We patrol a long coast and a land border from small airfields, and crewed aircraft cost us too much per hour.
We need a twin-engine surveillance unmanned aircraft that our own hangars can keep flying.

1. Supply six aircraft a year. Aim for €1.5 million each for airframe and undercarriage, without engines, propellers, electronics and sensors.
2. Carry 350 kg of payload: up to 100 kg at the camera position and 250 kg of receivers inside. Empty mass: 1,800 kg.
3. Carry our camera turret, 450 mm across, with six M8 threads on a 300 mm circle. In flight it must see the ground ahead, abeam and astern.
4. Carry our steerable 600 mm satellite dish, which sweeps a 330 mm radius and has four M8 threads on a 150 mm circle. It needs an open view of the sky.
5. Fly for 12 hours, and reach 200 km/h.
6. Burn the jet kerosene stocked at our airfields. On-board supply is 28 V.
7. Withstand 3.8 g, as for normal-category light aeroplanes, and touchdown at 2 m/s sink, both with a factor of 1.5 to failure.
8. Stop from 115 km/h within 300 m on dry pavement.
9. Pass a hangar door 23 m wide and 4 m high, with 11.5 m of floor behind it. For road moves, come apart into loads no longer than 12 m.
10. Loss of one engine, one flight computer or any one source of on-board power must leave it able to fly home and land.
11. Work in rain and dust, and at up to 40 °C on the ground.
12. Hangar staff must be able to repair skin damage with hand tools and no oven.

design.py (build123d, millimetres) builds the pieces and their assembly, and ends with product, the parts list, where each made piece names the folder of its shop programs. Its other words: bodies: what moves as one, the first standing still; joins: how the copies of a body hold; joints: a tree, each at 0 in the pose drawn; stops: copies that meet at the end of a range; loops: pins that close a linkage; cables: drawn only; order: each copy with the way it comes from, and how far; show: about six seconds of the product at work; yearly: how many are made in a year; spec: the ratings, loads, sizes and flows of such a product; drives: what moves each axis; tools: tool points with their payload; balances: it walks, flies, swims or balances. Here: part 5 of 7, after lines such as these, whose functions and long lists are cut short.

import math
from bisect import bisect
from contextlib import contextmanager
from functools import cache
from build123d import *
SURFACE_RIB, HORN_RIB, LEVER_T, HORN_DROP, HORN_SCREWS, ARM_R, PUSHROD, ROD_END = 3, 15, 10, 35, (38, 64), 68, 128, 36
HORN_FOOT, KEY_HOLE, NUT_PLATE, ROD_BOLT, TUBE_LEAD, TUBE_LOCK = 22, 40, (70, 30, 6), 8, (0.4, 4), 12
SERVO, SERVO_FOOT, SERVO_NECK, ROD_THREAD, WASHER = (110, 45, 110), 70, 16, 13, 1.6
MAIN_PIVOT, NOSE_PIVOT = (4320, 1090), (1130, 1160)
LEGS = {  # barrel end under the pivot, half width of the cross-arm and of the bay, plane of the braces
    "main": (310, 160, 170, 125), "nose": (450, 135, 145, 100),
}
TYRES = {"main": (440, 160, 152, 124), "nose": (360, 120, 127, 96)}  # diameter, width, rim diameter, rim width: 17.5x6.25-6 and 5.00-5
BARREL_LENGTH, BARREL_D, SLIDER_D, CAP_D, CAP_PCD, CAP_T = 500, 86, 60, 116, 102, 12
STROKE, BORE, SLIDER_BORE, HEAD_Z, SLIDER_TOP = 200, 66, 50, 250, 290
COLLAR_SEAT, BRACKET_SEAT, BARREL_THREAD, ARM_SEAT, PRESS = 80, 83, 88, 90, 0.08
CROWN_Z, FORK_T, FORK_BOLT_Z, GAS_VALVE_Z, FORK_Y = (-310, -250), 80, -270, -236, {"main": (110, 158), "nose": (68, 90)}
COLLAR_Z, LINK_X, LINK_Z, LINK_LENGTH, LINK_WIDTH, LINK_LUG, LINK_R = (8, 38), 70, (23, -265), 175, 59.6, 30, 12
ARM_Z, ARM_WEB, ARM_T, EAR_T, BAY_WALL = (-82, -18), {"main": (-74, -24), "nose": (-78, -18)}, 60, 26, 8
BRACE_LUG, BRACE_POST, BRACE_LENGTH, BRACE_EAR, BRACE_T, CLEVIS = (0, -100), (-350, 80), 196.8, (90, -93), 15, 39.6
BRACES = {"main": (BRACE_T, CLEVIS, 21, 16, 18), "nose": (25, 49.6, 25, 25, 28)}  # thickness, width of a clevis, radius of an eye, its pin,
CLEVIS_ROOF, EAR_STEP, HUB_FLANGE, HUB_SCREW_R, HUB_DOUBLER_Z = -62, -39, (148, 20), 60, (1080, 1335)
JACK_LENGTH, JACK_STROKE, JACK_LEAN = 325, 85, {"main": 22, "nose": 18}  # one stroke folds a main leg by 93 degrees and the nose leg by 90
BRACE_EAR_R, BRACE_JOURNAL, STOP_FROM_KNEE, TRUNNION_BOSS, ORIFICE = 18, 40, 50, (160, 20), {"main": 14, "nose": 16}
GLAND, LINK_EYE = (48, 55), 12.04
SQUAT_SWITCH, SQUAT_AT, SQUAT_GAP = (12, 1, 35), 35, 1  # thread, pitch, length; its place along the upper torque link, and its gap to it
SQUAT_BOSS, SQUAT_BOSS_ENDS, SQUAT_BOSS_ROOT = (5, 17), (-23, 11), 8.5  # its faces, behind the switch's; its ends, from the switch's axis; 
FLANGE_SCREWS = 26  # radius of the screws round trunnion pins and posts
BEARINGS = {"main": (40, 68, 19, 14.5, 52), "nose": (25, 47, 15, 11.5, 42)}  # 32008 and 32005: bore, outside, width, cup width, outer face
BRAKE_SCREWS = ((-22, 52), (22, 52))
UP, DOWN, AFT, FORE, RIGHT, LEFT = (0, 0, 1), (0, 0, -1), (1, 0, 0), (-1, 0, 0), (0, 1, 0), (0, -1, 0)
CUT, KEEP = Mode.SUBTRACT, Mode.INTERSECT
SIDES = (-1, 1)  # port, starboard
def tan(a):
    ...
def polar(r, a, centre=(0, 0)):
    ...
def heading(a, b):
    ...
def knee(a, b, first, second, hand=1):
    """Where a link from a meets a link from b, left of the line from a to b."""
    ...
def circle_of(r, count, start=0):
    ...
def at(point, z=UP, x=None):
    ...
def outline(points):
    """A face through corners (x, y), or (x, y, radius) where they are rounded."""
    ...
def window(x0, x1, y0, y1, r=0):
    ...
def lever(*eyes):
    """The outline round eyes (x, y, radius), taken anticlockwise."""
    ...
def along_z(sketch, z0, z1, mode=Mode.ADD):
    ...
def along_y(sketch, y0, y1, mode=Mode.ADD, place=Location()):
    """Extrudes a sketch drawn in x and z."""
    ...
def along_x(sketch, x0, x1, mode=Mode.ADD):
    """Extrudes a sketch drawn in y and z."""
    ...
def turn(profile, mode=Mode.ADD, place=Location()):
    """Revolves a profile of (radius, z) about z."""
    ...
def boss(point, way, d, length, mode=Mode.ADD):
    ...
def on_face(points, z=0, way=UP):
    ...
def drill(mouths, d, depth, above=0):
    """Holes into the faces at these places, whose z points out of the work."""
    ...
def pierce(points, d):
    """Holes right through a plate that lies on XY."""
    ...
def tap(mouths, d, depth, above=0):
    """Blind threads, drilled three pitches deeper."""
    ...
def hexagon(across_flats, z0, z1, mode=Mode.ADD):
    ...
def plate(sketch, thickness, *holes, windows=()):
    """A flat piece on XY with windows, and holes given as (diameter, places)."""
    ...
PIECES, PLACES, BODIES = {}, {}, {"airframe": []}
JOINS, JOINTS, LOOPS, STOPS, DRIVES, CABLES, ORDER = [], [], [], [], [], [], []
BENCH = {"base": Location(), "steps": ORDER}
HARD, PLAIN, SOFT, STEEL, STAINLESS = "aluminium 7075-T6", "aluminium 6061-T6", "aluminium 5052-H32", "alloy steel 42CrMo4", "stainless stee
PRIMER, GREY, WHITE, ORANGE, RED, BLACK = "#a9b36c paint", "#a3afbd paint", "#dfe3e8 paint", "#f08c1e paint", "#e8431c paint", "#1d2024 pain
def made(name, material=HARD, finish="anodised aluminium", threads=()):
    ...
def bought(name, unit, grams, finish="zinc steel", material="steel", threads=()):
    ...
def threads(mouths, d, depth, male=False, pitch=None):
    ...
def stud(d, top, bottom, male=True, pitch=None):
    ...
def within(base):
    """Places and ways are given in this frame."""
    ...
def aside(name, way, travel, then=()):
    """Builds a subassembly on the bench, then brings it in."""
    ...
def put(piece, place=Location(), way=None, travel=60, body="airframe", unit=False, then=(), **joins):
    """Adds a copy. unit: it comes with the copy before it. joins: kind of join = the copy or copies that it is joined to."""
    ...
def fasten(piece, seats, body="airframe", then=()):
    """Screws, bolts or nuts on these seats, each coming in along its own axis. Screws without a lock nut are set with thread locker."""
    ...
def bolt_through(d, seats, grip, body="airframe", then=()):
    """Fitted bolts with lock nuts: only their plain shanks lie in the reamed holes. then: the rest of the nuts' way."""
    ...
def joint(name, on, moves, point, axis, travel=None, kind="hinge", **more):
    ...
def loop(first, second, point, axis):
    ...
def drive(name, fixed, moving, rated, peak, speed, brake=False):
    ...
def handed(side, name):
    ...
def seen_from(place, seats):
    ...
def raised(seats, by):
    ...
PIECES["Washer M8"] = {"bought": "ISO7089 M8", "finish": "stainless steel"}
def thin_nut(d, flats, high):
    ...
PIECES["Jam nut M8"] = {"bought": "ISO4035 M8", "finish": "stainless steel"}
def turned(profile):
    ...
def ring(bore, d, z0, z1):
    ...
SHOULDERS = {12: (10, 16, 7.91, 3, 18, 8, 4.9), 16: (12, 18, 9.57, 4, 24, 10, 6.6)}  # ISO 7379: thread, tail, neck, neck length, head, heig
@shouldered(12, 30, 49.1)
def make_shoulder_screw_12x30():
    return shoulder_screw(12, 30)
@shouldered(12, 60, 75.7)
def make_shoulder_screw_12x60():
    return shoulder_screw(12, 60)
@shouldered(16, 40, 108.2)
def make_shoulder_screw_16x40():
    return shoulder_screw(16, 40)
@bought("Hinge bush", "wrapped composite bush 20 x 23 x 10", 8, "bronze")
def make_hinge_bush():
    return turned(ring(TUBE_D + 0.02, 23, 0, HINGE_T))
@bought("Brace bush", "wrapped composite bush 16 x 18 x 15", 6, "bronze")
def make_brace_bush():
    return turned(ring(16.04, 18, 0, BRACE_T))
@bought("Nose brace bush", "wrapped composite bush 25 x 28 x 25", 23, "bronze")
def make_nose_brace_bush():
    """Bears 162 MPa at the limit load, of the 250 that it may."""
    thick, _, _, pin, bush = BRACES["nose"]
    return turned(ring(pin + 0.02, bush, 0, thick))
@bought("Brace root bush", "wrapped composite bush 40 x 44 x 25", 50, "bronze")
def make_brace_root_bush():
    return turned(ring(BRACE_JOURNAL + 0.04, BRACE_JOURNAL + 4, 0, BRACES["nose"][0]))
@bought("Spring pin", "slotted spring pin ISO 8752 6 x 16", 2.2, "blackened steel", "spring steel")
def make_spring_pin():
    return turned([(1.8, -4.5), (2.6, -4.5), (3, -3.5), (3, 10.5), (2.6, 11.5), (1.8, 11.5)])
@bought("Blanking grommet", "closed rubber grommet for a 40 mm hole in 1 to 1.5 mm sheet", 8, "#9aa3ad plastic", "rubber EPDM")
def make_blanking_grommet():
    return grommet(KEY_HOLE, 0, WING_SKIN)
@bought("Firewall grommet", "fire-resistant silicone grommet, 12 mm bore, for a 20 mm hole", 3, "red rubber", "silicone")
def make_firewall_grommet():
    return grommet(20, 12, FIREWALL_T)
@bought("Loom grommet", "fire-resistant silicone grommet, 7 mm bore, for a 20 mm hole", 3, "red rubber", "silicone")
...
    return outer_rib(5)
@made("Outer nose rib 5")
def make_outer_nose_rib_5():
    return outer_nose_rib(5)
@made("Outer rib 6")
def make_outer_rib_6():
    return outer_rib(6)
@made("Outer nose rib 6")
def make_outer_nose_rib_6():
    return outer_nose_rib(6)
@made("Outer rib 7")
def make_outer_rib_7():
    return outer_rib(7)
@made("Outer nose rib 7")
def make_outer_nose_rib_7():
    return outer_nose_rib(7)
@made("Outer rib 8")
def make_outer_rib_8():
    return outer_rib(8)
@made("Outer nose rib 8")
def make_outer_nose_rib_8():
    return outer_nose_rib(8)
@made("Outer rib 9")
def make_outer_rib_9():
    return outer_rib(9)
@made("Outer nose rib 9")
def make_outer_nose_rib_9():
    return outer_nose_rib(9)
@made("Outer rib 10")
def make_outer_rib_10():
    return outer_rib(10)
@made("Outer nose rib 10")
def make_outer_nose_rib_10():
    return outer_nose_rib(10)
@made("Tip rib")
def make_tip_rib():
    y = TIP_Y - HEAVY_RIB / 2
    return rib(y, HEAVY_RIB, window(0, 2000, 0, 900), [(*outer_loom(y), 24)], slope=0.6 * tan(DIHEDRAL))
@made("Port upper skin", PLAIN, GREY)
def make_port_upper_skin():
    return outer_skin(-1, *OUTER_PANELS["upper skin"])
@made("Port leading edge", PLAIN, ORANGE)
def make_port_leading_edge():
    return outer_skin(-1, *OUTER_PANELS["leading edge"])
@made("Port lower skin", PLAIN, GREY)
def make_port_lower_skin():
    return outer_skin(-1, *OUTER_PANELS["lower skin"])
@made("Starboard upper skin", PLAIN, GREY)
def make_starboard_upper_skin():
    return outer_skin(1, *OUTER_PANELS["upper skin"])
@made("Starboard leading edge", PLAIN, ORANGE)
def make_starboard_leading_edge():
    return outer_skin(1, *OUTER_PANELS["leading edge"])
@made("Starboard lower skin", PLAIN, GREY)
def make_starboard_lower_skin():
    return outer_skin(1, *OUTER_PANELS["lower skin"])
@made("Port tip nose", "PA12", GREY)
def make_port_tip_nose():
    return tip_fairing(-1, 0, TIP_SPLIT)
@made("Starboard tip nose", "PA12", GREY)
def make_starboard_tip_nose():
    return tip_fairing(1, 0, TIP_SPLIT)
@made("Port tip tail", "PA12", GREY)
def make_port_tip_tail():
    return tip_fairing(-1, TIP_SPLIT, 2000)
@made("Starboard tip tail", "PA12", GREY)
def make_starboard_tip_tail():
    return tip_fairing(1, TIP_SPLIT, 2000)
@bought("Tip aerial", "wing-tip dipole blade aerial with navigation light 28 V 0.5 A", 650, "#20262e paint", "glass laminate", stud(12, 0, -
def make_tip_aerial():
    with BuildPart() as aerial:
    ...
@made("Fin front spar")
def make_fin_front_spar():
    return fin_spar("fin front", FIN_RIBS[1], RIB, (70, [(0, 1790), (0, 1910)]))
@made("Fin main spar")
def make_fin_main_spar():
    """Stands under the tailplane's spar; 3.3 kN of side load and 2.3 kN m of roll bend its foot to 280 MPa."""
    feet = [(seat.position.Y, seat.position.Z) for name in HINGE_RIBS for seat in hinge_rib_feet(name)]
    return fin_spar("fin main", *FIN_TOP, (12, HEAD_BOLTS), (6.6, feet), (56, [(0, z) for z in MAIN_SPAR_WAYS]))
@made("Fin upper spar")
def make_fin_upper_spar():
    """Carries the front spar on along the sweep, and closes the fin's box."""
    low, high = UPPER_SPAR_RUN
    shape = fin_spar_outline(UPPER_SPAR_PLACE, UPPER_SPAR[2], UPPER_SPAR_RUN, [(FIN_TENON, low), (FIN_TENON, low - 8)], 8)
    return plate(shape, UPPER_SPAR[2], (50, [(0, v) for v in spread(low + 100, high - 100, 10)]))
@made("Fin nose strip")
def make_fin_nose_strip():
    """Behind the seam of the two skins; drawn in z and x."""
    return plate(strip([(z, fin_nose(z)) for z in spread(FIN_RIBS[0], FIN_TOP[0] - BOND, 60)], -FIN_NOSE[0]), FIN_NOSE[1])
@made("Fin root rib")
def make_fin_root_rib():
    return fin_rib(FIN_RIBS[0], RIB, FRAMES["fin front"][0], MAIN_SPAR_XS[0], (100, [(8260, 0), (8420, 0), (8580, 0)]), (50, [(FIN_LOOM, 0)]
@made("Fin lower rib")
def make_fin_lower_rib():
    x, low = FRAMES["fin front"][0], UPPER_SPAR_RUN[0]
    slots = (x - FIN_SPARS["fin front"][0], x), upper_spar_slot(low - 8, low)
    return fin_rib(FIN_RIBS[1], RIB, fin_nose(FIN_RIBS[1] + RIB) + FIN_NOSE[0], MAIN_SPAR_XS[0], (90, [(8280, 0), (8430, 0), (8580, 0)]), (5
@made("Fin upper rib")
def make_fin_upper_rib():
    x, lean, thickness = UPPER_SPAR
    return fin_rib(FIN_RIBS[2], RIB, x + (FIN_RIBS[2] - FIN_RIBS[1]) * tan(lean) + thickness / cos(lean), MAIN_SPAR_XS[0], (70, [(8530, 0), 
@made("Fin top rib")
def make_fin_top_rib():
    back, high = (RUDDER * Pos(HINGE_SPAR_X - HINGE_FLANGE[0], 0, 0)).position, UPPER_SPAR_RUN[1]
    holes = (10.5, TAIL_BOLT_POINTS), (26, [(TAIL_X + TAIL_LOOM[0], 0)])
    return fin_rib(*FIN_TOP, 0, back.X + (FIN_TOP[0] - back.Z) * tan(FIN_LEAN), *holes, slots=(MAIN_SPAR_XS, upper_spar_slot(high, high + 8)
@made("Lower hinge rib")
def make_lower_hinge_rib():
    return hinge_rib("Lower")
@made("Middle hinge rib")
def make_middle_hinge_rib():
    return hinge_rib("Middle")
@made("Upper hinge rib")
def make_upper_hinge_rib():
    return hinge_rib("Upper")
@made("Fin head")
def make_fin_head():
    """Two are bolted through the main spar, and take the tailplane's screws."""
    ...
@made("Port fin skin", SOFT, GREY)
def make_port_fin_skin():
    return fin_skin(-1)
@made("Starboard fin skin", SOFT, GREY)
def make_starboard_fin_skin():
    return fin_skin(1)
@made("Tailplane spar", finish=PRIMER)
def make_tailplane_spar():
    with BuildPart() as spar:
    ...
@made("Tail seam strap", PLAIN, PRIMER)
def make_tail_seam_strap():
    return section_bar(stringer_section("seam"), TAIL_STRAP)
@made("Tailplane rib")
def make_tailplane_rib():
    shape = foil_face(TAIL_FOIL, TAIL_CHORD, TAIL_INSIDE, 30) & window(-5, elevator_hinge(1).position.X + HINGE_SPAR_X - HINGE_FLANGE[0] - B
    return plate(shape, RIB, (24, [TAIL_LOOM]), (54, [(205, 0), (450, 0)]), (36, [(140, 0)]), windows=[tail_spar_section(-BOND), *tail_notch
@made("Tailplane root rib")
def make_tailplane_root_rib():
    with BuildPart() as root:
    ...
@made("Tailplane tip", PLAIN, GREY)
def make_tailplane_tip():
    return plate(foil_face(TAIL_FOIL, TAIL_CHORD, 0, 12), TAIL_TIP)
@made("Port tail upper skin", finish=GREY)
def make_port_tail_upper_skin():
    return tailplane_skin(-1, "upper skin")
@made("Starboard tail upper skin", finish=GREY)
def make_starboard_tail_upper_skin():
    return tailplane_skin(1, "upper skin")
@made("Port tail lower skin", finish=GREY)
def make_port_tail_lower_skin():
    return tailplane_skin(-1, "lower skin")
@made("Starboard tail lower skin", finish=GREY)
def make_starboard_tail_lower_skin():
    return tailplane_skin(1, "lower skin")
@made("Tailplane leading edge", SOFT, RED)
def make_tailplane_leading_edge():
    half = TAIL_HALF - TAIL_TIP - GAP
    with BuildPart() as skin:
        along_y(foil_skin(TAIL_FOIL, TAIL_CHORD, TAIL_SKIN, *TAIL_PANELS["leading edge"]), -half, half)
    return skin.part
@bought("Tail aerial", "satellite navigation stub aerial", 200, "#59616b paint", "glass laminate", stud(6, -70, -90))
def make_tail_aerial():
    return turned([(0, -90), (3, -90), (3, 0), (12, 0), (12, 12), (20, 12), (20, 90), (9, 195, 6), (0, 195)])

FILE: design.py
# ======== Landing gear: oil over nitrogen struts, folding drag braces, one locking cylinder a leg. The bays are open, without doors.
# The struts are charged to 24 bar, the nose strut to 11; each wheel brake is metered by its own proportional valve, from the accumulator
def barrel_profile(leg):
    low, high = (LEGS[leg][0] + z for z in ARM_Z)
    seat = (COLLAR_SEAT + (PRESS if leg == "main" else -PRESS)) / 2
    arm, thread, tube, gland = (ARM_SEAT + PRESS) / 2, BARREL_THREAD / 2, BARREL_D / 2 - 0.5, SLIDER_D / 2
    groove = COLLAR_Z[0] - 2.65
    outside = [(seat - 0.8, 0), (seat, 0.8), (seat, groove), (38.25, groove), (38.25, COLLAR_Z[0]), (seat, COLLAR_Z[0]), (seat, COLLAR_Z[1] + 0.1)]
    if leg == "nose":
        outside += [((BRACKET_SEAT + PRESS) / 2, COLLAR_Z[1] + 0.1), ((BRACKET_SEAT + PRESS) / 2, STEERING_Z), (tube, STEERING_Z)]
    else:
        outside += [(tube, COLLAR_Z[1] + 0.1)]
    outside += [(tube, low - 20), (thread, low - 18.5), (thread, low - 1), (tube, low - 1), (tube, low + 3), (thread, low + 3), (arm, low + 5), (arm, high), (arm + 4, high), (arm + 4, high + 6),
                (BARREL_D / 2, high + 6), (BARREL_D / 2, BARREL_LENGTH - 14), (CAP_D / 2, BARREL_LENGTH - 14), (CAP_D / 2, BARREL_LENGTH)]
    inside = [(BORE / 2 + 1, BARREL_LENGTH), (BORE / 2, BARREL_LENGTH - 2), (BORE / 2, HEAD_Z), (gland + 0.2, HEAD_Z), (gland + 0.2, GLAND[1]), (gland + 5, GLAND[1]), (gland + 5, GLAND[0]), (gland + 0.2, GLAND[0]),
              (gland + 0.2, 40), (gland + 2.5, 40), (gland + 2.5, 1), (gland + 3, 0)]
    return outside + inside


STEERING_Z = COLLAR_Z[1] + 2 * BALL_Z + LEVER_T + SERVO_NECK
CAP_SCREWS = circle_of(CAP_PCD / 2, 6, 30)


def pin_seats(d, z, way):
    """Two opposite spring pins key each ring that is shrunk on a barrel."""
    return [at(Vector(0, 0, z) + Vector(way) * side * d / 2, Vector(way) * side) for side in SIDES]


ARM_PINS, PIN_DEPTH = pin_seats(ARM_SEAT, sum(ARM_Z) / 2, AFT), 4.6
RING_PINS = {"main": pin_seats(COLLAR_SEAT, LINK_Z[0], RIGHT), "nose": pin_seats(BRACKET_SEAT, STEERING_Z - 5, RIGHT)}
BRACKET_PINS = seen_from(Pos(0, 0, STEERING_Z - 10), RING_PINS["nose"])


def barrel_pins(leg):
    return RING_PINS[leg] + [Pos(0, 0, LEGS[leg][0]) * seat for seat in ARM_PINS]


def pin_holes(seats):
    for seat in seats:
        turn([(0, -PIN_DEPTH - 1.8), (3, -PIN_DEPTH), (3, 1), (0, 1)], CUT, seat)


def barrel(leg):
    with BuildPart() as tube:
        turn(barrel_profile(leg))
        drill(on_face(CAP_SCREWS, BARREL_LENGTH), 6, 14)
        pin_holes(barrel_pins(leg))
    return tube.part


def barrel_thread(leg):
    return stud(BARREL_THREAD, LEGS[leg][0] + ARM_Z[0] - 1, LEGS[leg][0] + ARM_Z[0] - 20, pitch=1.5)


@made("Main barrel", finish=WHITE, threads=barrel_thread("main"))
def make_main_barrel():
    return barrel("main")


@made("Nose barrel", finish=WHITE, threads=barrel_thread("nose"))
def make_nose_barrel():
    return barrel("nose")


BARREL_NUT = ring(BARREL_THREAD, 106, -14, 0)
SPANNER_SEATS = [at((x, y, -7), (x, y, 0)) for x, y in circle_of(53, 4, 45)]


@made("Barrel nut", STEEL, "zinc steel", stud(BARREL_THREAD, 0, -14, False, 1.5))
def make_barrel_nut():
    with BuildPart() as nut:
        turn(BARREL_NUT)
        drill(SPANNER_SEATS, 6, 4, 1)
    return nut.part


def seal_groove(r, z, root):
    return [(r, z - 2), (root, z - 2), (root, z + 2), (r, z + 2)]


ORIFICE_THREAD, ORIFICE_Z, HEAD_SEAL_Z, PISTON_Z, PLUG_TOP = SLIDER_BORE + 6, (SLIDER_TOP - 24, SLIDER_TOP - 10), HEAD_Z + 8, 170, -210
PLUG_SEALS, VALVE_FLAT = (GAS_VALVE_Z - 18, GAS_VALVE_Z + 18), (24, 2)  # a ring on each side of the charging port; length and depth of the valve's sealing face
SEAL_LEAD = (1.5, 15)  # depth and angle of the cone that leads the floating piston's ring into the bore, once it has passed clear of the thread
SLIDER_FOOT = (SLIDER_D / 2 - 0.01, GAS_VALVE_Z + 20)  # radius and height of the closer fit in the fork
SLIDER = [(SLIDER_BORE / 2, CROWN_Z[0] + 3), (SLIDER_BORE / 2 + 1, CROWN_Z[0]), (SLIDER_D / 2 - 1, CROWN_Z[0]), (SLIDER_FOOT[0], CROWN_Z[0] + 3), SLIDER_FOOT, (SLIDER_D / 2 - 0.03, SLIDER_FOOT[1] + 1),
          (SLIDER_D / 2 - 0.03, HEAD_Z), (BORE / 2 - 0.05, HEAD_Z), *seal_groove(BORE / 2 - 0.05, HEAD_SEAL_Z, BORE / 2 - 2.5), (BORE / 2 - 0.05, SLIDER_TOP), (ORIFICE_THREAD / 2, SLIDER_TOP), (ORIFICE_THREAD / 2, ORIFICE_Z[0] + 3),
          (ORIFICE_THREAD / 2 + 0.3, ORIFICE_Z[0] + 3), (ORIFICE_THREAD / 2 + 0.3, ORIFICE_Z[0]), (SLIDER_BORE / 2 + SEAL_LEAD[0], ORIFICE_Z[0]), (SLIDER_BORE / 2, ORIFICE_Z[0] - SEAL_LEAD[0] / tan(SEAL_LEAD[1]))]
FORK_BOLT_SEAT, FORK_THREAD_SEAT = (at((x, 0, FORK_BOLT_Z), FORE) for x in (-FORK_T / 2, SLIDER_D / 2 - 2))

RECOIL_HOLE = at((SLIDER_D / 2, 0, HEAD_Z - 8), AFT)  # fills the room under the piston head, and damps the rebound
GAS_VALVE_SEAT, GAS_WAY = at((VALVE_FLAT[1] - SLIDER_D / 2, 0, GAS_VALVE_Z), FORE), Pos(-12, 0, PLUG_TOP)


@made("Slider", STEEL, "chrome", stud(ORIFICE_THREAD, SLIDER_TOP, ORIFICE_Z[0] + 3, False, 1.5))
def make_slider():
    """Hardened and ground, for the side load on the wheel."""
    with BuildPart() as tube:
        turn(SLIDER)
        drill([FORK_BOLT_SEAT], 10.2, FORK_T)
        along_y(window(-SLIDER_D, GAS_VALVE_SEAT.position.X, GAS_VALVE_Z - VALVE_FLAT[0] / 2, GAS_VALVE_Z + VALVE_FLAT[0] / 2), -SLIDER_D, SLIDER_D, CUT)
        drill([GAS_VALVE_SEAT], 13, 8)
        drill([RECOIL_HOLE], 2.5, 8)
    return tube.part


PLUG_R = SLIDER_BORE / 2 - 0.03
PLUG = [(0, CROWN_Z[0]), (PLUG_R, CROWN_Z[0]), *(point for z in PLUG_SEALS for point in seal_groove(PLUG_R, z, SLIDER_BORE / 2 - 2.5)), (PLUG_R, PLUG_TOP - 1), (SLIDER_BORE / 2 - 1, PLUG_TOP), (0, PLUG_TOP)]


@made("Slider plug")
def make_slider_plug():
    """Closes the honed tube, which is too deep to bore blind."""
    with BuildPart() as plug:
        turn(PLUG)
        drill([FORK_BOLT_SEAT], 10.2, FORK_T)
        tap([GAS_VALVE_SEAT], 12.7, 18)  # 1/2-20 UNF charging port
        drill([GAS_WAY], 4, PLUG_TOP - GAS_VALVE_Z)
    return plug.part


FLOATING_PISTON = [(18, 0), (SLIDER_BORE / 2 - 1, 0), (SLIDER_BORE / 2 - 0.05, 1), *seal_groove(SLIDER_BORE / 2 - 0.05, 30, SLIDER_BORE / 2 - 2.5), (SLIDER_BORE / 2 - 0.05, 44), (SLIDER_BORE / 2 - 1, 45), (0, 45), (0, 36), (18, 36)]


@made("Floating piston")
def make_floating_piston():
    return turned(FLOATING_PISTON)


ORIFICE_PLATES = {leg: ring(bore, ORIFICE_THREAD, *ORIFICE_Z) for leg, bore in ORIFICE.items()}
ORIFICE_SPANNER_SEATS = {leg: on_face(circle_of(18, count), ORIFICE_Z[1]) for leg, count in (("main", 2), ("nose", 3))}


def orifice_plate(leg):
    with BuildPart() as disc:
        turn(ORIFICE_PLATES[leg])
        drill(ORIFICE_SPANNER_SEATS[leg], 5, 6)
    return disc.part


@made("Orifice plate", threads=stud(ORIFICE_THREAD, *ORIFICE_Z[::-1], pitch=1.5))
def make_orifice_plate():
    return orifice_plate("main")

@made("Nose orifice plate", threads=PIECES["Orifice plate"]["threads"])
def make_nose_orifice_plate():
    """Wider, for the smaller mass on the nose strut. It takes a three-pin spanner, so that it can't be tightened in place of a main strut's."""
    return orifice_plate("nose")


SPIGOT_Z, CAP_TOP_Z = BARREL_LENGTH - 10, BARREL_LENGTH + CAP_T + 10
METERING_PIN = [(0, ORIFICE_Z[0] + 1), (4.5, ORIFICE_Z[0] + 1), (6, SPIGOT_Z - 8), (9, SPIGOT_Z - 8), (9, SPIGOT_Z), (3.8, SPIGOT_Z), (3.8, SPIGOT_Z + 3), (5, SPIGOT_Z + 3), (5, SPIGOT_Z + 12), (4, SPIGOT_Z + 13), (0, SPIGOT_Z + 13)]


@made("Metering pin", STEEL, "steel", stud(10, SPIGOT_Z + 13, SPIGOT_Z + 3))
def make_metering_pin():
    with BuildPart() as pin:
        turn(METERING_PIN)
        drill([Pos(0, 0, SPIGOT_Z + 13)], 3, 17)  # the oil's way from the charging valve
        drill([at((9, 0, SPIGOT_Z - 4), AFT)], 4, 18)
    return pin.part


STRUT_CAP = [(0, SPIGOT_Z), (BORE / 2 - 0.8, SPIGOT_Z), (BORE / 2 - 0.03, SPIGOT_Z + 0.8), *seal_groove(BORE / 2 - 0.03, SPIGOT_Z + 5, BORE / 2 - 2.5), (BORE / 2 - 0.03, BARREL_LENGTH), (CAP_D / 2, BARREL_LENGTH),
             (CAP_D / 2, BARREL_LENGTH + CAP_T), (26, BARREL_LENGTH + CAP_T), (16, CAP_TOP_Z), (0, CAP_TOP_Z)]


@made("Strut cap", finish=WHITE, threads=stud(10, SPIGOT_Z + 15, SPIGOT_Z, False))
def make_strut_cap():
    with BuildPart() as cap:
        turn(STRUT_CAP)
        drill(on_face(CAP_SCREWS, BARREL_LENGTH + CAP_T), 6.6, CAP_T)
        drill([Pos(0, 0, CAP_TOP_Z)], 10, CAP_TOP_Z - SPIGOT_Z)
        tap([Pos(0, 0, CAP_TOP_Z)], 12.7, 15)  # 1/2-20 UNF charging port
    return cap.part


@bought("Charging valve", "strut charging valve MS28889, 1/2-20 UNF, with seal", 45, threads=stud(12.7, 0, -13))
def make_charging_valve():
    with BuildPart() as valve:
        turn([(0, -13), (6.35, -13), (6.35, 10), (4, 10), (4, 22), (5.5, 22), (5.5, 32), (0, 32)])
        hexagon(19, 0, 9)
    return valve.part


def cross_arm(leg, lug_sides):
    _, half, _, brace = LEGS[leg]
    r, (low, high), (thick, clevis, eye, pin, _) = ARM_T / 2, ARM_WEB[leg], BRACES[leg]
    with BuildPart() as arm:
        with BuildSketch(Plane.XY.offset(low)) as plan:
            Circle(ARM_SEAT / 2 + 12)
            Rectangle(ARM_T, 2 * half)
            fillet(plan.vertices().filter_by(lambda v: 1 < abs(v.Y) < half - 1), 12)
        extrude(amount=high - low)
        boss((0, 0, ARM_Z[0]), UP, ARM_SEAT + 24, ARM_Z[1] - ARM_Z[0])
        for side in SIDES:
            along_y(outline([(-r, high), (r, high), (r, r, r), (-r, r, r)]), *sorted((side * half, side * (half - EAR_T))))
        for side in lug_sides:
            along_y(outline([(-r, low), (-r, BRACE_LUG[1] - eye, eye), (r, BRACE_LUG[1] - eye, eye), (r, low)]), side * brace - clevis / 2, side * brace + clevis / 2)
            along_y(window(-40, 40, -150, CLEVIS_ROOF), side * brace - thick / 2 - 0.2, side * brace + thick / 2 + 0.2, CUT)
            drill([at((0, side * brace + clevis / 2, BRACE_LUG[1]), RIGHT)], pin, clevis)
        drill([Pos(0, 0, ARM_Z[1])], ARM_SEAT, 100)
        drill(ARM_PINS, 6, 1, 15)
        drill([at((0, side * half, 0), (0, side, 0)) for side in SIDES], 30, EAR_T)
    return arm.part


@made("Main cross arm", finish=WHITE)
def make_main_cross_arm():
    return cross_arm("main", SIDES)


@made("Nose cross arm", finish=WHITE)
def make_nose_cross_arm():
    return cross_arm("nose", (1,))


TRUNNION_BUSH = [(12.5, -EAR_T + 1), (14.5, -EAR_T + 1), (15.02, -EAR_T + 2), (15.02, 0), (21, 0), (21, 9.8), (13, 9.8), (12.5, 9.3)]


@made("Trunnion bush", "phosphor bronze", "bronze")
def make_trunnion_bush():
    return turned(TRUNNION_BUSH)


def flanged(profile):
    """A pin that goes through a bay wall; z = 0 is the outer face of the wall, or of the boss on it."""
    return [*profile, (12.48, 0), (FLANGE_SCREWS + 9, 0), (FLANGE_SCREWS + 9, 7), (FLANGE_SCREWS + 8, 8), (0, 8)]


POST_SHOULDER = -TRUNNION_BOSS[1] - BAY_WALL - (LEGS["main"][2] - LEGS["main"][3]) + BRACE_T / 2 + 0.2
POST_NECK = POST_SHOULDER - BRACE_T - 0.4
TRUNNION_PIN, BRACE_PIN, BRACE_STOP = (flanged([(0, -long), (11.5, -long), (12.48, 1 - long)]) for long in (43 + TRUNNION_BOSS[1], 43, 62))
POST = flanged([(0, POST_NECK - 17), (5, POST_NECK - 17), (6, POST_NECK - 16), (6, POST_NECK - 3), (4.7, POST_NECK - 3), (4.7, POST_NECK), (7.98, POST_NECK), (7.98, POST_SHOULDER), (12, POST_SHOULDER), (12.48, POST_SHOULDER + 0.5)])
FLANGE_HOLES = circle_of(FLANGE_SCREWS, 3, 90)


def wall_pin(profile):
    with BuildPart() as pin:
        turn(profile)
        pierce(FLANGE_HOLES, 6.6)
    return pin.part


@made("Trunnion pin", STEEL, "chrome")
def make_trunnion_pin():
    """Hardened to 44 HRC and ground; the rated landing puts 53 kN on it, and bends it to 610 MPa."""
    return wall_pin(TRUNNION_PIN)


@made("Trunnion boss")
def make_trunnion_boss():
    """With the bay wall it holds a trunnion pin, or a cylinder's post, over 28 mm."""
    with BuildPart() as pad:
        turn(ring(25, TRUNNION_BOSS[0], 0, TRUNNION_BOSS[1]))
        pierce(FLANGE_HOLES, 6.6)
    return pad.part


@made("Brace pin", STEEL, "chrome")
def make_brace_pin():
    return wall_pin(BRACE_PIN)


@made("Brace stop", STEEL, "chrome")
def make_brace_stop():
    return wall_pin(BRACE_STOP)


@made("Cylinder post", STEEL, "chrome", stud(12, POST_NECK - 3, POST_NECK - 17))
def make_cylinder_post():
    """Hardened and ground: with the gear up, the leg hangs on it through the cylinder's lock."""
    return wall_pin(POST)


JOURNAL_R, PIN_SOCKET, SHAFT_BUSH, ROOT_BORE = BRACE_JOURNAL / 2 - 0.02, 36, (28, 30), BRACE_JOURNAL + 4
SHAFT_END, SHAFT_SHOULDER, SEAT_R = LEGS["main"][2] - 0.2, LEGS["main"][3] - BRACE_T / 2, (ROOT_BORE + PRESS) / 2
SHAFT_HALF = [(ROOT_BORE / 2 + 2, SHAFT_SHOULDER), (SEAT_R, SHAFT_SHOULDER), (SEAT_R, SHAFT_SHOULDER + BRACE_T), (ROOT_BORE / 2 - 0.5, SHAFT_SHOULDER + BRACE_T + 2), (ROOT_BORE / 2 - 0.5, SHAFT_END),
              (SHAFT_BUSH[0] / 2 + 0.5, SHAFT_END), (SHAFT_BUSH[0] / 2, SHAFT_END - 1), (SHAFT_BUSH[0] / 2, SHAFT_END - PIN_SOCKET), (0, SHAFT_END - PIN_SOCKET)]
BRACE_SHAFT = SHAFT_HALF + [(r, -z) for r, z in reversed(SHAFT_HALF)]
ROOT_PINS = [at((*polar(ROOT_BORE / 2, a), BRACE_T / 2), (*polar(1, a), 0)) for a in (100, 175)]
SHAFT_PINS = [Pos(0, 0, side * LEGS["main"][3] - BRACE_T / 2) * seat for side in SIDES for seat in ROOT_PINS]
HUB_SHOULDER = LEGS["nose"][3] - NOSE_BAY - BAY_WALL + BRACES["nose"][0] / 2 + 0.2
HUB_NECK, HUB_FACE = HUB_SHOULDER - BRACES["nose"][0] - 0.4, -BAY_WALL - HUB_FLANGE[1]
BRACE_HUB = [(12.5, HUB_NECK), (JOURNAL_R - 1, HUB_NECK), (JOURNAL_R, HUB_NECK + 1), (JOURNAL_R, HUB_SHOULDER), (28, HUB_SHOULDER), (42, HUB_FACE),
             (HUB_FLANGE[0] / 2, HUB_FACE), (HUB_FLANGE[0] / 2, -BAY_WALL), (12.5, -BAY_WALL)]
PIN_HEAD, PIN_FLATS = 8, {38: 32, 50: 41}  # height of a turned bolt's head; its spanner size by its diameter


def headed_pin(head, seat, nut):
    """A 25 mm pin from the seat of its head to that of its M24 nut."""
    r = head / 2
    return [(0, seat - PIN_HEAD), (r - 1, seat - PIN_HEAD), (r, seat - PIN_HEAD + 1), (r, seat), (12.48, seat), (12.48, nut - 2.5), (12, nut - 2), (10.8, nut - 2), (10.8, nut + 1),
            (12, nut + 1), (12, nut + 14), (11, nut + 15), (0, nut + 15)]


def with_flats(profile):
    """A turned bolt with two flats on its head, by which it is held against its lock nut."""
    half = PIN_FLATS[2 * max(r for r, _ in profile)] / 2
    with BuildPart() as bolt:
        turn(profile)
        along_z(window(-half, half, -50, 50), -200, 200, KEEP)
    return bolt.part


HUB_BOLT, BRACE_BOLT = headed_pin(50, HUB_NECK, TRUNNION_BOSS[1]), headed_pin(38, -BRACES["nose"][1], 0)


@made("Brace shaft", STEEL, "chrome")
def make_brace_shaft():
    """Turns on a pin in each beam of a main bay. Both upper braces are shrunk on and pinned, so that one cylinder folds the two."""
    with BuildPart() as shaft:
        turn(BRACE_SHAFT)
        pin_holes(SHAFT_PINS)
    return shaft.part


@bought("Shaft bush", "wrapped composite bush 25 x 28 x 30", 28, "bronze")
def make_shaft_bush():
    return turned(ring(25.02, SHAFT_BUSH[0], -SHAFT_BUSH[1], 0))


@made("Brace hub")
def make_brace_hub():
    """Stands on one wall of the nose bay, because the steering servo passes where a shaft would be."""
    with BuildPart() as hub:
        turn(BRACE_HUB)
        drill(on_face(HUB_SCREWS, -BAY_WALL), 10, HUB_FLANGE[1])
    return hub.part


@made("Hub bolt", STEEL, "zinc steel", stud(24, TRUNNION_BOSS[1] + 15, TRUNNION_BOSS[1] + 1, pitch=1.5))
def make_hub_bolt():
    return with_flats(HUB_BOLT)


@made("Brace bolt", STEEL, "zinc steel", stud(24, 15, 1, pitch=1.5))
def make_brace_bolt():
    return with_flats(BRACE_BOLT)


@made("Hub doubler")
def make_hub_doubler():
    """Holds both the hub and the trunnion pin, so that the brace's pull stays within it, and spans to the two frames, which take the hub's 4.5 kN m."""
    (low, high), (x, z) = HUB_DOUBLER_Z, on_nose_wall(STOP_POSTS["nose"])
    shape = outline([(BAY_FRONT, low), (x - 40, low, 20), (x - 40, z + 40, 38), (x + 40, z + 40, 20), (x + 70, z + 10, 20), (BAY_MIDDLE, z + 10), (BAY_MIDDLE, high), (BAY_FRONT, high)])
    bolts = [(seat.position.X, seat.position.Z) for seat in bay_cleat_seats(RIGHT)]
    return plate(shape, TRUNNION_BOSS[1], (25, [NOSE_PIVOT, on_nose_wall(BRACE_POST)]), (6.6, [(NOSE_PIVOT[0] + u, NOSE_PIVOT[1] + v) for u, v in FLANGE_HOLES]), (10.5, HUB_HOLES), (8, bolts))


def brace_eyes(leg):
    return [(0, 0, BRACE_JOURNAL / 2 + 15), (*polar(*BRACE_EAR), BRACE_EAR_R), (BRACE_LENGTH, 0, BRACES[leg][2])]


def upper_brace(leg):
    thick, _, _, _, bush = BRACES[leg]
    return plate(lever(*brace_eyes(leg)), thick, (ROOT_BORE, [(0, 0)]), (18, [polar(*BRACE_EAR)]), (bush, [(BRACE_LENGTH, 0)]))


@made("Upper brace", finish=WHITE)
def make_upper_brace():
    with BuildPart() as brace:
        add(upper_brace("main"))
        pierce([(62, -30)], 30)
        drill(ROOT_PINS, 6, 1, 15)
    return brace.part


EAR_RELIEF = (BRACES["nose"][0] - BRACE_T) / 2


@made("Nose upper brace", finish=WHITE)
def make_nose_upper_brace():
    """Its ear is thinned to the fork of the cylinder."""
    with BuildPart() as brace:
        add(upper_brace("nose"))
        for z in (0, EAR_RELIEF + BRACE_T):
            along_z(window(-50, BRACE_LENGTH, -150, EAR_STEP), z, z + EAR_RELIEF, CUT)
    return brace.part


def lower_brace(leg):
    """From the knee, where it is forked, to the cross-arm."""
    thick, clevis, eye, pin, bush = BRACES[leg]
    slot = eye + pin + 5
    neck = [(-30, clevis / 2), (slot + 8, clevis / 2, 10), (slot + 33, thick / 2, 20), (BRACE_LENGTH + 30, thick / 2)]
    with BuildPart() as brace:
        with BuildSketch(Plane.XZ) as side:
            Rectangle(BRACE_LENGTH, 25, align=(Align.MIN, Align.CENTER))
            with Locations((0, 0), (BRACE_LENGTH, 0)):
                Circle(eye)
            fillet(side.vertices().filter_by(lambda v: 0 < v.X < BRACE_LENGTH), 12)
        extrude(amount=clevis / 2, both=True)
        along_z(outline(neck + [(x, -y, *r) for x, y, *r in reversed(neck)]), -30, 30, KEEP)
        along_z(window(-40, slot, -thick / 2 - 0.2, thick / 2 + 0.2, 6.5), -30, 30, CUT)
        drill([at((0, 30, 0), RIGHT)], pin, 60)
        drill([at((BRACE_LENGTH, 30, 0), RIGHT)], bush, 60)
    return brace.part


@made("Lower brace", finish=WHITE)
def make_lower_brace():
    return lower_brace("main")


@made("Nose lower brace", finish=WHITE)
def make_nose_lower_brace():
    return lower_brace("nose")


def beside_brace(leg, r):
    """Where a pin of radius r touches the upper brace's lower edge, in that brace's frame."""
    ear, eye = brace_eyes(leg)[1:]
    normal = heading(ear, eye) - math.degrees(math.acos((ear[2] - eye[2]) / math.dist(ear[:2], eye[:2])))
    return polar(STOP_FROM_KNEE, normal - 90, polar(eye[2] + r, normal, eye))


def on_upper_brace(point):
    return polar(math.hypot(*point), heading(BRACE_POST, BRACE_KNEE) + heading((0, 0), point), BRACE_POST)


# With the leg down the knee is 2 mm past dead centre and the upper brace lies on its stop, so that no load on the wheel can fold it
BRACE_KNEE = knee(BRACE_POST, BRACE_LUG, BRACE_LENGTH, BRACE_LENGTH, -1)
BRACE_EYE, STOP_POSTS = on_upper_brace(polar(*BRACE_EAR)), {leg: on_upper_brace(beside_brace(leg, 12.5)) for leg in LEGS}
JACK_POSTS = {leg: polar(JACK_LENGTH, 180 - lean, BRACE_EYE) for leg, lean in JACK_LEAN.items()}
JACK_UNIT = f"hydraulic cylinder 25/16 x {JACK_STROKE}, 180 bar, with ball locks and lock switches at both ends"  # the uplock and downlock are inside it


@bought("Retraction cylinder", JACK_UNIT, 1500, "aluminium", "aluminium")
def make_retraction_cylinder():
    with BuildPart() as body:
        boss((60, 0, 0), AFT, 36, 190)
        along_z(outline([(-16, -16, 15), (62, -16), (62, 16), (-16, 16, 15)]), -BRACE_T / 2, BRACE_T / 2)
        for x in (64, 214):
            along_x(window(-19, 30, -19, 19, 6), x, x + 32)
        boss((110, 0, 0), AFT, 25, JACK_STROKE + 20, CUT)
        boss((110, 0, 0), AFT, 16, 150, CUT)
        pierce([(0, 0)], 16.04)
    return body.part


@bought("Retraction rod", JACK_UNIT, 600, "chrome")
def make_retraction_rod():
    with BuildPart() as rod:
        boss((110, 0, 0), AFT, 24.9, 20)
        boss((110, 0, 0), AFT, 15.92, JACK_LENGTH - 168)
        along_z(outline([(JACK_LENGTH - 70, -15), (JACK_LENGTH + 15, -15, 14), (JACK_LENGTH + 15, 15, 14), (JACK_LENGTH - 70, 15)]), -CLEVIS / 2, CLEVIS / 2)
        along_z(window(JACK_LENGTH - 60, JACK_LENGTH + 20, -20, 20), -BRACE_T / 2 - 0.2, BRACE_T / 2 + 0.2, CUT)
        pierce([(JACK_LENGTH, 0)], 16)
    return rod.part


@made("Torque link", finish=WHITE)
def make_torque_link():
    """From its forked end on the leg to the knee, where two lie side by side."""
    half, gap = LINK_WIDTH / 2, LINK_LUG / 2 + 0.15
    with BuildPart() as link:
        along_y(lever((0, 0, LINK_R), (LINK_LENGTH, 0, LINK_R)), -half, half)
        along_z(outline([(-20, -half), (36, -half, 10), (LINK_LENGTH - 62, 0.1, 20), (LINK_LENGTH + 20, 0.1), (LINK_LENGTH + 20, 14.9), (LINK_LENGTH - 40, 14.9, 20), (36, half, 10), (-20, half)]), -20, 20, KEEP)
        along_z(window(-40, 25, -gap, gap, 4.5), -20, 20, CUT)
        pierce([(56, 3)], 24)
        drill([at((x, half, 0), RIGHT) for x in (0, LINK_LENGTH)], LINK_EYE, LINK_WIDTH)
    return link.part


LINK_PINS = [(LINK_X, z) for z in LINK_Z]
LINK_ELBOW = knee(*LINK_PINS, LINK_LENGTH, LINK_LENGTH)
LINK_HEADING = heading(LINK_PINS[0], LINK_ELBOW)
SQUAT_FACE = Pos(LINK_X, 0, LINK_Z[0]) * Rot(0, -LINK_HEADING, 0) * at((SQUAT_AT, 0, -LINK_R - SQUAT_GAP), DOWN, AFT)
SQUAT_MOUTH = SQUAT_FACE * Pos(0, 0, SQUAT_BOSS[1])


@bought("Squat switch", "inductive proximity sensor M12x1 with lock nut, flush, range 4 mm, 10 to 36 V 10 mA, NPN open collector, normally open, IP68, -55 to 85 C", 30,
        "stainless steel", "stainless steel", stud(SQUAT_SWITCH[0], SQUAT_BOSS[1], 0, pitch=SQUAT_SWITCH[1]))
def make_squat_switch():
    """Weight on wheels: it conducts only while the strut is right out, so that a load on the wheel or a broken lead keeps the gear down.
    Its gap to the torque link is set with a feeler gauge once the strut is charged."""
    with BuildPart() as switch:
        turn(ring(0, SQUAT_SWITCH[0], 0, SQUAT_SWITCH[2]))
        hexagon(17, SQUAT_BOSS[1], SQUAT_BOSS[1] + 4)
    return switch.part


def squat_boss():
    """Under the lug of a main leg's collar, between the slider and the upper torque link."""
    (front, back), (top, bottom) = SQUAT_BOSS, SQUAT_BOSS_ENDS
    heel, toe, tip = ((SQUAT_FACE * Pos(u, 0, w)).position for u, w in ((top, back), (bottom, back), (bottom, front)))
    root = (tip.X + (COLLAR_Z[0] - tip.Z) / tan(LINK_HEADING), COLLAR_Z[0], SQUAT_BOSS_ROOT)
    profile = outline([(heel.X, LINK_Z[0]), (heel.X, heel.Z), (toe.X, toe.Z, 1), (tip.X, tip.Z, 1), root, (LINK_X + 13, COLLAR_Z[0]), (LINK_X + 13, LINK_Z[0])])
    along_y(profile, -LINK_LUG / 2, LINK_LUG / 2)
    drill([SQUAT_MOUTH], SQUAT_SWITCH[0], back)


def collar(bore, steered):
    with BuildPart() as band:
        with BuildSketch(Plane.XY.offset(COLLAR_Z[0])) as plan:
            Circle(52)
            Rectangle(LINK_X + 13, LINK_LUG, align=(Align.MIN, Align.CENTER))
            if steered:
                add(outline([(-11, 0), (-11, -ARM_R - 11, 10), (11, -ARM_R - 11, 10), (11, 0)]))
            fillet(plan.vertices().filter_by(lambda v: abs(math.hypot(v.X, v.Y) - 52) < 0.01 and abs(v.Y) > 1), 6.5)
            Circle(bore / 2, mode=CUT)
        extrude(amount=COLLAR_Z[1] - COLLAR_Z[0])
        if steered:
            drill([Pos(0, -ARM_R, COLLAR_Z[1])], ROD_BOLT, COLLAR_Z[1] - COLLAR_Z[0])
        else:
            drill(RING_PINS["main"], 6, 1, 15)
            squat_boss()
        drill([at((LINK_X, LINK_LUG / 2, LINK_Z[0]), RIGHT)], 12, LINK_LUG)
    return band.part


@made("Link collar", finish=WHITE, threads=threads([SQUAT_MOUTH], SQUAT_SWITCH[0], SQUAT_BOSS[1] - SQUAT_BOSS[0], pitch=SQUAT_SWITCH[1]))
def make_link_collar():
    return collar(COLLAR_SEAT, False)


@made("Steering collar", finish=WHITE)
def make_steering_collar():
    return collar(COLLAR_SEAT + 5, True)


STEERING_SERVO = at((PUSHROD, 0, STEERING_Z), DOWN, FORE)


@made("Steering bracket", finish=WHITE)
def make_steering_bracket():
    screws = [tuple((STEERING_SERVO * seat).position)[:2] for seat in SERVO_FACE_SEATS]
    with BuildPart() as bracket:
        add(plate(lever((0, 0, 54), (PUSHROD + 18, 0, 28)), 10, (BRACKET_SEAT, [(0, 0)]), (33, [(PUSHROD, 0)]), (6.6, screws)))
        drill(BRACKET_PINS, 6, 1, 15)
    return bracket.part


def axle_z(leg):
    return TYRES[leg][0] / 2 - (MAIN_PIVOT if leg == "main" else NOSE_PIVOT)[1] + LEGS[leg][0]


def fork_features(leg):
    """Rounds the arms about the axle; adds the torque-link lug, the slider's socket, its cross bolt and the axle bore."""
    r = FORK_T / 2
    along_y(outline([(-r, 0), (-r, axle_z(leg) - r, r), (r, axle_z(leg) - r, r), (r, 0)]), -200, 200, KEEP)
    along_y(window(r, LINK_X + 13, LINK_Z[1] - 15, LINK_Z[1] + 15), -LINK_LUG / 2, LINK_LUG / 2)
    drill([at((LINK_X, LINK_LUG / 2, LINK_Z[1]), RIGHT)], 12, LINK_LUG)
    drill([Pos(0, 0, CROWN_Z[1])], SLIDER_D, CROWN_Z[1] - CROWN_Z[0] + 1)
    drill([FORK_BOLT_SEAT], 10.2, r)
    tap([FORK_THREAD_SEAT], 10, 15)
    drill([at((0, 200, axle_z(leg)), RIGHT)], BEARINGS[leg][0], 400)


def main_fork(side):
    (inner, outer), (low, top), end = FORK_Y["main"], CROWN_Z, axle_z("main") - 50
    shape = [(-42, top, 6), (70, top, 70), (outer, top - 85, 80), (outer, end), (inner, end), (inner, low - 55, 50), (52, low, 40), (-42, low, 6)]
    with BuildPart() as fork:
        along_x(outline([(side * y, *rest) for y, *rest in shape]), -FORK_T / 2, FORK_T / 2)
        fork_features("main")
        drill([at((x, side * outer, axle_z("main") + z), (0, side, 0)) for x, z in BRAKE_SCREWS], 9, outer - inner)
    return fork.part


@made("Port main fork", finish=WHITE)
def make_port_main_fork():
    return main_fork(-1)


@made("Starboard main fork", finish=WHITE)
def make_starboard_main_fork():
    return main_fork(1)


@made("Nose fork", finish=WHITE)
def make_nose_fork():
    (inner, outer), (low, top), end = FORK_Y["nose"], CROWN_Z, axle_z("nose") - 50
    half = [(44, top, 15), (outer, low - 25, 60), (outer, end), (inner, end), (inner, low, 36)]
    with BuildPart() as fork:
        along_x(outline(half + [(-y, *rest) for y, *rest in reversed(half)]), -FORK_T / 2, FORK_T / 2)
        fork_features("nose")
    return fork.part


# Wheel parts are drawn along z from the middle of the tyre, +z toward the fork
MAIN_AXLE = [(10, -68), (17, -68), (18, -67), (18, -54), (16.8, -54), (16.8, -51), (19.5, -51), (19.99, -50.5), (19.99, FORK_Y["main"][0]), (20.02, FORK_Y["main"][0] + 0.5), (20.02, FORK_Y["main"][1]),
             (26, FORK_Y["main"][1]), (26, FORK_Y["main"][1] + 4), (25, FORK_Y["main"][1] + 5), (10, FORK_Y["main"][1] + 5)]
NOSE_AXLE = [(0, -105), (11, -105), (12, -104), (12, -91), (10.8, -91), (10.8, -88), (12, -88), (12.49, -87.5), (12.49, FORK_Y["nose"][1]), (19, FORK_Y["nose"][1]), (19, FORK_Y["nose"][1] + 7), (18, FORK_Y["nose"][1] + 8), (0, FORK_Y["nose"][1] + 8)]
AXLE_SPACER = ring(25.1, 33, BEARINGS["nose"][4], FORK_Y["nose"][0])


@made("Main axle", STEEL, "zinc steel", stud(36, -54, -68, pitch=1.5))
def make_main_axle():
    """Hardened to 44 HRC and ground."""
    return turned(MAIN_AXLE)


@made("Nose axle", STEEL, "zinc steel", stud(24, -91, -105, pitch=1.5))
def make_nose_axle():
    return with_flats(NOSE_AXLE)


@made("Axle spacer")
def make_axle_spacer():
    return turned(AXLE_SPACER)


@bought("Main axle nut", "self-locking axle nut M36x1.5", 95, threads=stud(36, 13, 0, False, 1.5))
def make_main_axle_nut():
    return thin_nut(36, 50, 13)


@bought("Nose axle nut", "self-locking axle nut M24x1.5", 60, threads=stud(24, 12, 0, False, 1.5))
def make_nose_axle_nut():
    return thin_nut(24, 36, 12)


def both_sides(half):
    return half + [(r, -z, *rest) for r, z, *rest in reversed(half)]


def tyre(leg):
    r, half, rim, bead = (size / 2 for size in TYRES[leg])
    grooves = [point for z in (0.12 * half, 0.34 * half) for point in ((r, z - 2), (r - 4, z - 2), (r - 4, z + 2), (r, z + 2))]
    return turned(both_sides([*grooves, (r, half, 0.6 * half), (rim + 42, half, 45), (rim + 12, bead - 6), (rim, bead - 6)]))


BRAKE_PEGS = circle_of(52, 3)


def wheel(leg):
    _, _, rim, bead = (size / 2 for size in TYRES[leg])
    _, outside, wide, _, face = BEARINGS[leg]
    with BuildPart() as hub:
        turn(both_sides([(rim, bead - 6), (rim + 11, bead - 6), (rim + 11, bead), (rim - 6, bead), (rim - 10, 22), (outside / 2 + 9, 22), (outside / 2 + 7, face), (outside / 2, face), (outside / 2, face - wide), (outside / 2 - 3, face - wide)]))
        drill(on_face(circle_of(52 if leg == "main" else 43, 6), 30), 12.2, 60)
    return hub.part


def bearing_cup(leg):
    _, outside, wide, cup, face = BEARINGS[leg]
    return turned([(outside / 2 - 5.5, face - wide), (outside / 2, face - wide), (outside / 2, face - wide + cup), (outside / 2 - 2, face - wide + cup)])


def bearing_cone(leg):
    bore, outside, wide, cup, face = BEARINGS[leg]
    return turned([(bore / 2, face - wide), (outside / 2 - 5.55, face - wide), (outside / 2 - 2.05, face - wide + cup), (bore / 2 + 6, face - wide + cup), (bore / 2 + 6, face), (bore / 2, face)])


@bought("Main wheel", "aircraft wheel with tyre 17.5x6.25-6, 10 ply", 3600, "#c9cdd2 paint", "aluminium")
def make_main_wheel():
    return wheel("main")


@bought("Main tyre", "aircraft wheel with tyre 17.5x6.25-6, 10 ply", 5800, "black rubber", "rubber")
def make_main_tyre():
    return tyre("main")


@bought("Main bearing cup", "sealed taper roller bearing 32008, 40 x 68 x 19", 89, "ground steel")
def make_main_bearing_cup():
    return bearing_cup("main")


@bought("Main bearing cone", "sealed taper roller bearing 32008, 40 x 68 x 19", 181, "ground steel")
def make_main_bearing_cone():
    return bearing_cone("main")


@bought("Nose wheel", "aircraft wheel with tyre 5.00-5, 10 ply", 1700, "#c9cdd2 paint", "aluminium")
def make_nose_wheel():
    return wheel("nose")


@bought("Nose tyre", "aircraft wheel with tyre 5.00-5, 10 ply", 3100, "black rubber", "rubber")
def make_nose_tyre():
    return tyre("nose")


@bought("Nose bearing cup", "sealed taper roller bearing 32005, 25 x 47 x 15", 38, "ground steel")
def make_nose_bearing_cup():
    return bearing_cup("nose")


@bought("Nose bearing cone", "sealed taper roller bearing 32005, 25 x 47 x 15", 77, "ground steel")
def make_nose_bearing_cone():
    return bearing_cone("nose")


BRAKE_UNIT = "hydraulic multi-disc brake for a 6 inch wheel, sintered linings, 900 N m, 1 MJ"
HEAT_PACK = (64, 92)
BRAKE_SEATS = on_face(BRAKE_SCREWS, FORK_Y["main"][0])


@bought("Brake housing", BRAKE_UNIT, 2300, WHITE, "aluminium", threads(BRAKE_SEATS, 8, 14))
def make_brake_housing():
    face = FORK_Y["main"][0]
    with BuildPart() as housing:
        turn([(20.05, BEARINGS["main"][4]), (26, BEARINGS["main"][4]), (26, HEAT_PACK[1] + 0.1), (76, HEAT_PACK[1] + 0.1), (76, 70), (82, 70), (82, face - 8), (72, face), (20.05, face)])
        drill(BRAKE_SEATS, 8, 14)
    return housing.part


@bought("Brake disc", BRAKE_UNIT, 3600, "steel")
def make_brake_disc():
    with BuildPart() as disc:
        turn(ring(56, 150, *HEAT_PACK))
        for x, y in BRAKE_PEGS:
            turn([(0, 0), (6, 0), (6, 22), (8, 22), (8, HEAT_PACK[0]), (0, HEAT_PACK[0])], place=Pos(x, y, 0))
    return disc.part


def fit_pivot(size, seat, body):
    """A shoulder screw through a clevis, driven into a nut that is held behind it."""
    d, length = map(int, size.split("x"))
    fasten(f"Lock nut M{SHOULDERS[d][0]}", [seat * at((0, 0, -length), DOWN)], body)
    BENCH["steps"][-1]["travel"] = 10
    fasten(f"Shoulder screw {size}", [seat], body)


def fit_wheel(name, leg, side):
    slider, spinning, title = name + " slider", name + " wheel", leg.capitalize()
    with within(at((0, 0, axle_z(leg)), (0, side, 0), (-side, 0, 0))):
        if leg == "main":
            put("Main axle", way=UP, travel=240, body=slider, press=handed(side, "main fork-1"))
            put("Brake housing", way=DOWN, travel=190, body=slider)
            put("Brake disc", body=spinning, unit=True)
            fasten("Screw M8x60", raised(BRAKE_SEATS, FORK_Y[leg][1] - FORK_Y[leg][0]), slider)
        with aside(spinning, DOWN if leg == "main" else LEFT, 240):
            put(title + " wheel", body=spinning)
            put(title + " tyre", body=spinning, unit=True)
            for way in (UP, DOWN):
                put(title + " bearing cup", at((0, 0, 0), way), way, 30, spinning, press=f"{title} wheel-{len(PLACES[title + ' wheel'])}")
                put(title + " bearing cone", at((0, 0, 0), way), body=slider, unit=True)
        if leg == "nose":
            for way in (UP, DOWN):
                put("Axle spacer", at((0, 0, 0), way), way, 30, slider)
                BENCH["steps"][-3]["steps"].append(BENCH["steps"].pop())
            put("Nose axle", way=UP, travel=210, body=slider)
        put(title + " axle nut", at((0, 0, -BEARINGS[leg][4] if leg == "main" else -FORK_Y[leg][1]), DOWN), DOWN, 25, slider)
        joint(spinning, slider, spinning, (0, 0, 0), (0, 0, side))


def displaced(stroke):
    """How far the oil pushes the floating piston into the gas."""
    return round(stroke * (SLIDER_D / SLIDER_BORE) ** 2)


def fit_pins(seats, ring_copy, body):
    for seat in seats:
        put("Spring pin", seat, Plane(seat).z_dir, 22, body, press=ring_copy)


def fit_strut(name, leg, side):
    """In the strut's frame. side: where the fork's arm, or the axle's head, lies."""
    body, slider, piston, steering = name + " leg", name + " slider", name + " floating piston", "nose steering"
    tube = put(leg.capitalize() + " barrel", body=body)
    with within(Pos(0, 0, LEGS[leg][0])):
        arm = put(leg.capitalize() + " cross arm", way=DOWN, travel=BARREL_LENGTH, body=body, press=tube)
        fit_pins(ARM_PINS, arm, body)
        put("Barrel nut", Pos(0, 0, ARM_Z[0]), DOWN, BARREL_LENGTH, body)
        for k in SIDES:
            put("Trunnion bush", at((0, k * LEGS[leg][1], 0), (0, k, 0)), (0, k, 0), 30, body, press=arm)
    if leg == "nose":
        fit_pins(RING_PINS[leg], put("Steering bracket", Pos(0, 0, STEERING_Z - 10), DOWN, 90, body, press=tube), body)
        with aside("steering collar", DOWN, 50):
            put("Collar bush", way=DOWN, travel=40, body=steering, press=put("Steering collar", body=steering))
        with within(STEERING_SERVO):
            motor = fit_servo(steering, "Servo", -90, DOWN, body)
            fasten("Button screw M6x20", raised(SERVO_FACE_SEATS, 10), body)
            fit_arm(steering, -90)
        with within(Pos(0, -ARM_R, COLLAR_Z[1] + BALL_Z)):
            rod = steering + " rod"
            put("Washer M8", Pos(0, 0, -BALL_Z), LEFT, 30, steering)
            put("Washer M8", Pos(PUSHROD, 0, BALL_Z - WASHER), LEFT, 30, steering + " arm")
            with aside(rod, LEFT, 40):
                join_pushrod(rod, steering, steering + " arm")
            bolt_through(ROD_BOLT, [Pos(0, 0, BALL_TOP - BALL_Z)], BALL_TOP + COLLAR_Z[1] - COLLAR_Z[0], steering)
            bolt_through(ROD_BOLT, [at((PUSHROD, 0, BALL_Z - BALL_TOP), DOWN)], BALL_TOP + LEVER_T, steering + " arm")
            joint(rod, steering + " arm", rod, (PUSHROD, 0, 0), UP)
            loop(rod, steering, (0, 0, 0), UP)
        joint(steering, body, steering, (0, 0, LINK_Z[0]), UP, [-30, 30])
        drive(steering, *motor, 90, 150, 20)
    else:
        fit_pins(RING_PINS[leg], put("Link collar", way=DOWN, travel=50, body=body, press=tube), body)
    put("Collar circlip", Pos(0, 0, COLLAR_Z[0] - 2.55), DOWN, 15, body)
    put("Rod seal", Pos(0, 0, GLAND[0]), DOWN, 60, body)
    put("Guide bush", way=DOWN, travel=50, body=body, press=tube)
    if leg == "main":
        put("Squat switch", SQUAT_FACE, Plane(SQUAT_FACE).z_dir, 20, body)
    with aside(slider, UP, BARREL_LENGTH - CROWN_Z[0] + 10):
        rod = put("Slider", body=slider)
        put("Barrel O ring", Pos(0, 0, HEAD_SEAL_Z), UP, 40, slider)
        with aside(name + " plug", DOWN, 110):
            plug = put("Slider plug", body=slider)
            for z in PLUG_SEALS:
                put("Slider O ring", Pos(0, 0, z), UP, PLUG_TOP - z + 7, slider)
        with aside(piston, UP, 130):
            divider = put("Floating piston", Pos(0, 0, PISTON_Z), body=piston)
            seal = put("Slider O ring", Pos(0, 0, PISTON_Z + 30), UP, 20, piston)
        orifice = put("Nose orifice plate" if leg == "nose" else "Orifice plate", way=UP, travel=30, body=slider)
    with aside(name + " cap", UP, 250):
        cap = put("Strut cap", body=body)
        put("Barrel O ring", Pos(0, 0, SPIGOT_Z + 5), DOWN, 12, body)
        put("Metering pin", way=DOWN, travel=20, body=body)
        put("Charging valve", Pos(0, 0, CAP_TOP_Z), UP, 20, body)
    fasten("Screw M6x25", on_face(CAP_SCREWS, BARREL_LENGTH + CAP_T), body)
    put("Nose fork" if leg == "nose" else handed(side, "main fork"), way=DOWN, travel=70, body=slider)
    fasten("Screw M10x80", [FORK_BOLT_SEAT], slider)
    put("Charging valve", GAS_VALVE_SEAT, FORE, 30, slider)
    (upper, lower), elbow = LINK_PINS, LINK_ELBOW
    carrier = steering if leg == "nose" else body
    for pin, flip, link, on in ((upper, 0, " upper link", carrier), (lower, 180, " lower link", slider)):
        put("Torque link", Pos(pin[0], 0, pin[1]) * Rot(0, -heading(pin, elbow), 0) * Rot(flip, 0, 0), AFT, 60, name + link)
        fit_pivot("12x60", at((pin[0], 30, pin[1]), RIGHT), on)
        joint(name + link, on, name + link, (pin[0], 0, pin[1]), RIGHT)
    fit_pivot("12x30", at((elbow[0], 15, elbow[1]), RIGHT), name + " upper link")
    loop(name + " upper link", name + " lower link", (elbow[0], 0, elbow[1]), RIGHT)
    joint(name + " strut", body, slider, (0, 0, 20), UP, [0, STROKE], "turn-slide" if leg == "nose" else "slide", holds_by="load", after={piston: displaced(STROKE)})
    STOPS.extend({"joint": name + " strut" + ".slide" * (leg == "nose"), "at": end, "between": [rod, other]} for end, other in ((0, tube), (STROKE, cap)))
    ends = [PISTON_Z + FLOATING_PISTON[-3][1] - ORIFICE_Z[0], PISTON_Z - PLUG_TOP]
    joint(piston, slider, piston, (0, 0, PISTON_Z), DOWN, ends, "slide", holds_by=[seal, rod])
    STOPS.extend({"joint": piston, "at": end, "between": [divider, other]} for end, other in zip(ends, (orifice, plug)))
    fit_wheel(name, leg, side)

def fit_brace_pivot(leg, point, z, way, body):
    """way: 1 for a head toward the bay's wall, -1 for one toward its middle."""
    out = math.copysign(1, way * z)
    if leg == "main":
        fit_pivot("16x40", at((*point, z + 20 * out), (0, 0, out)), body)
    else:
        with within(at((*point, z - out * BRACES[leg][1] / 2), (0, 0, -out))):
            put("Nose axle nut", way=UP, travel=3, body=body)
            put("Brace bolt", way=DOWN, travel=66, body=body)
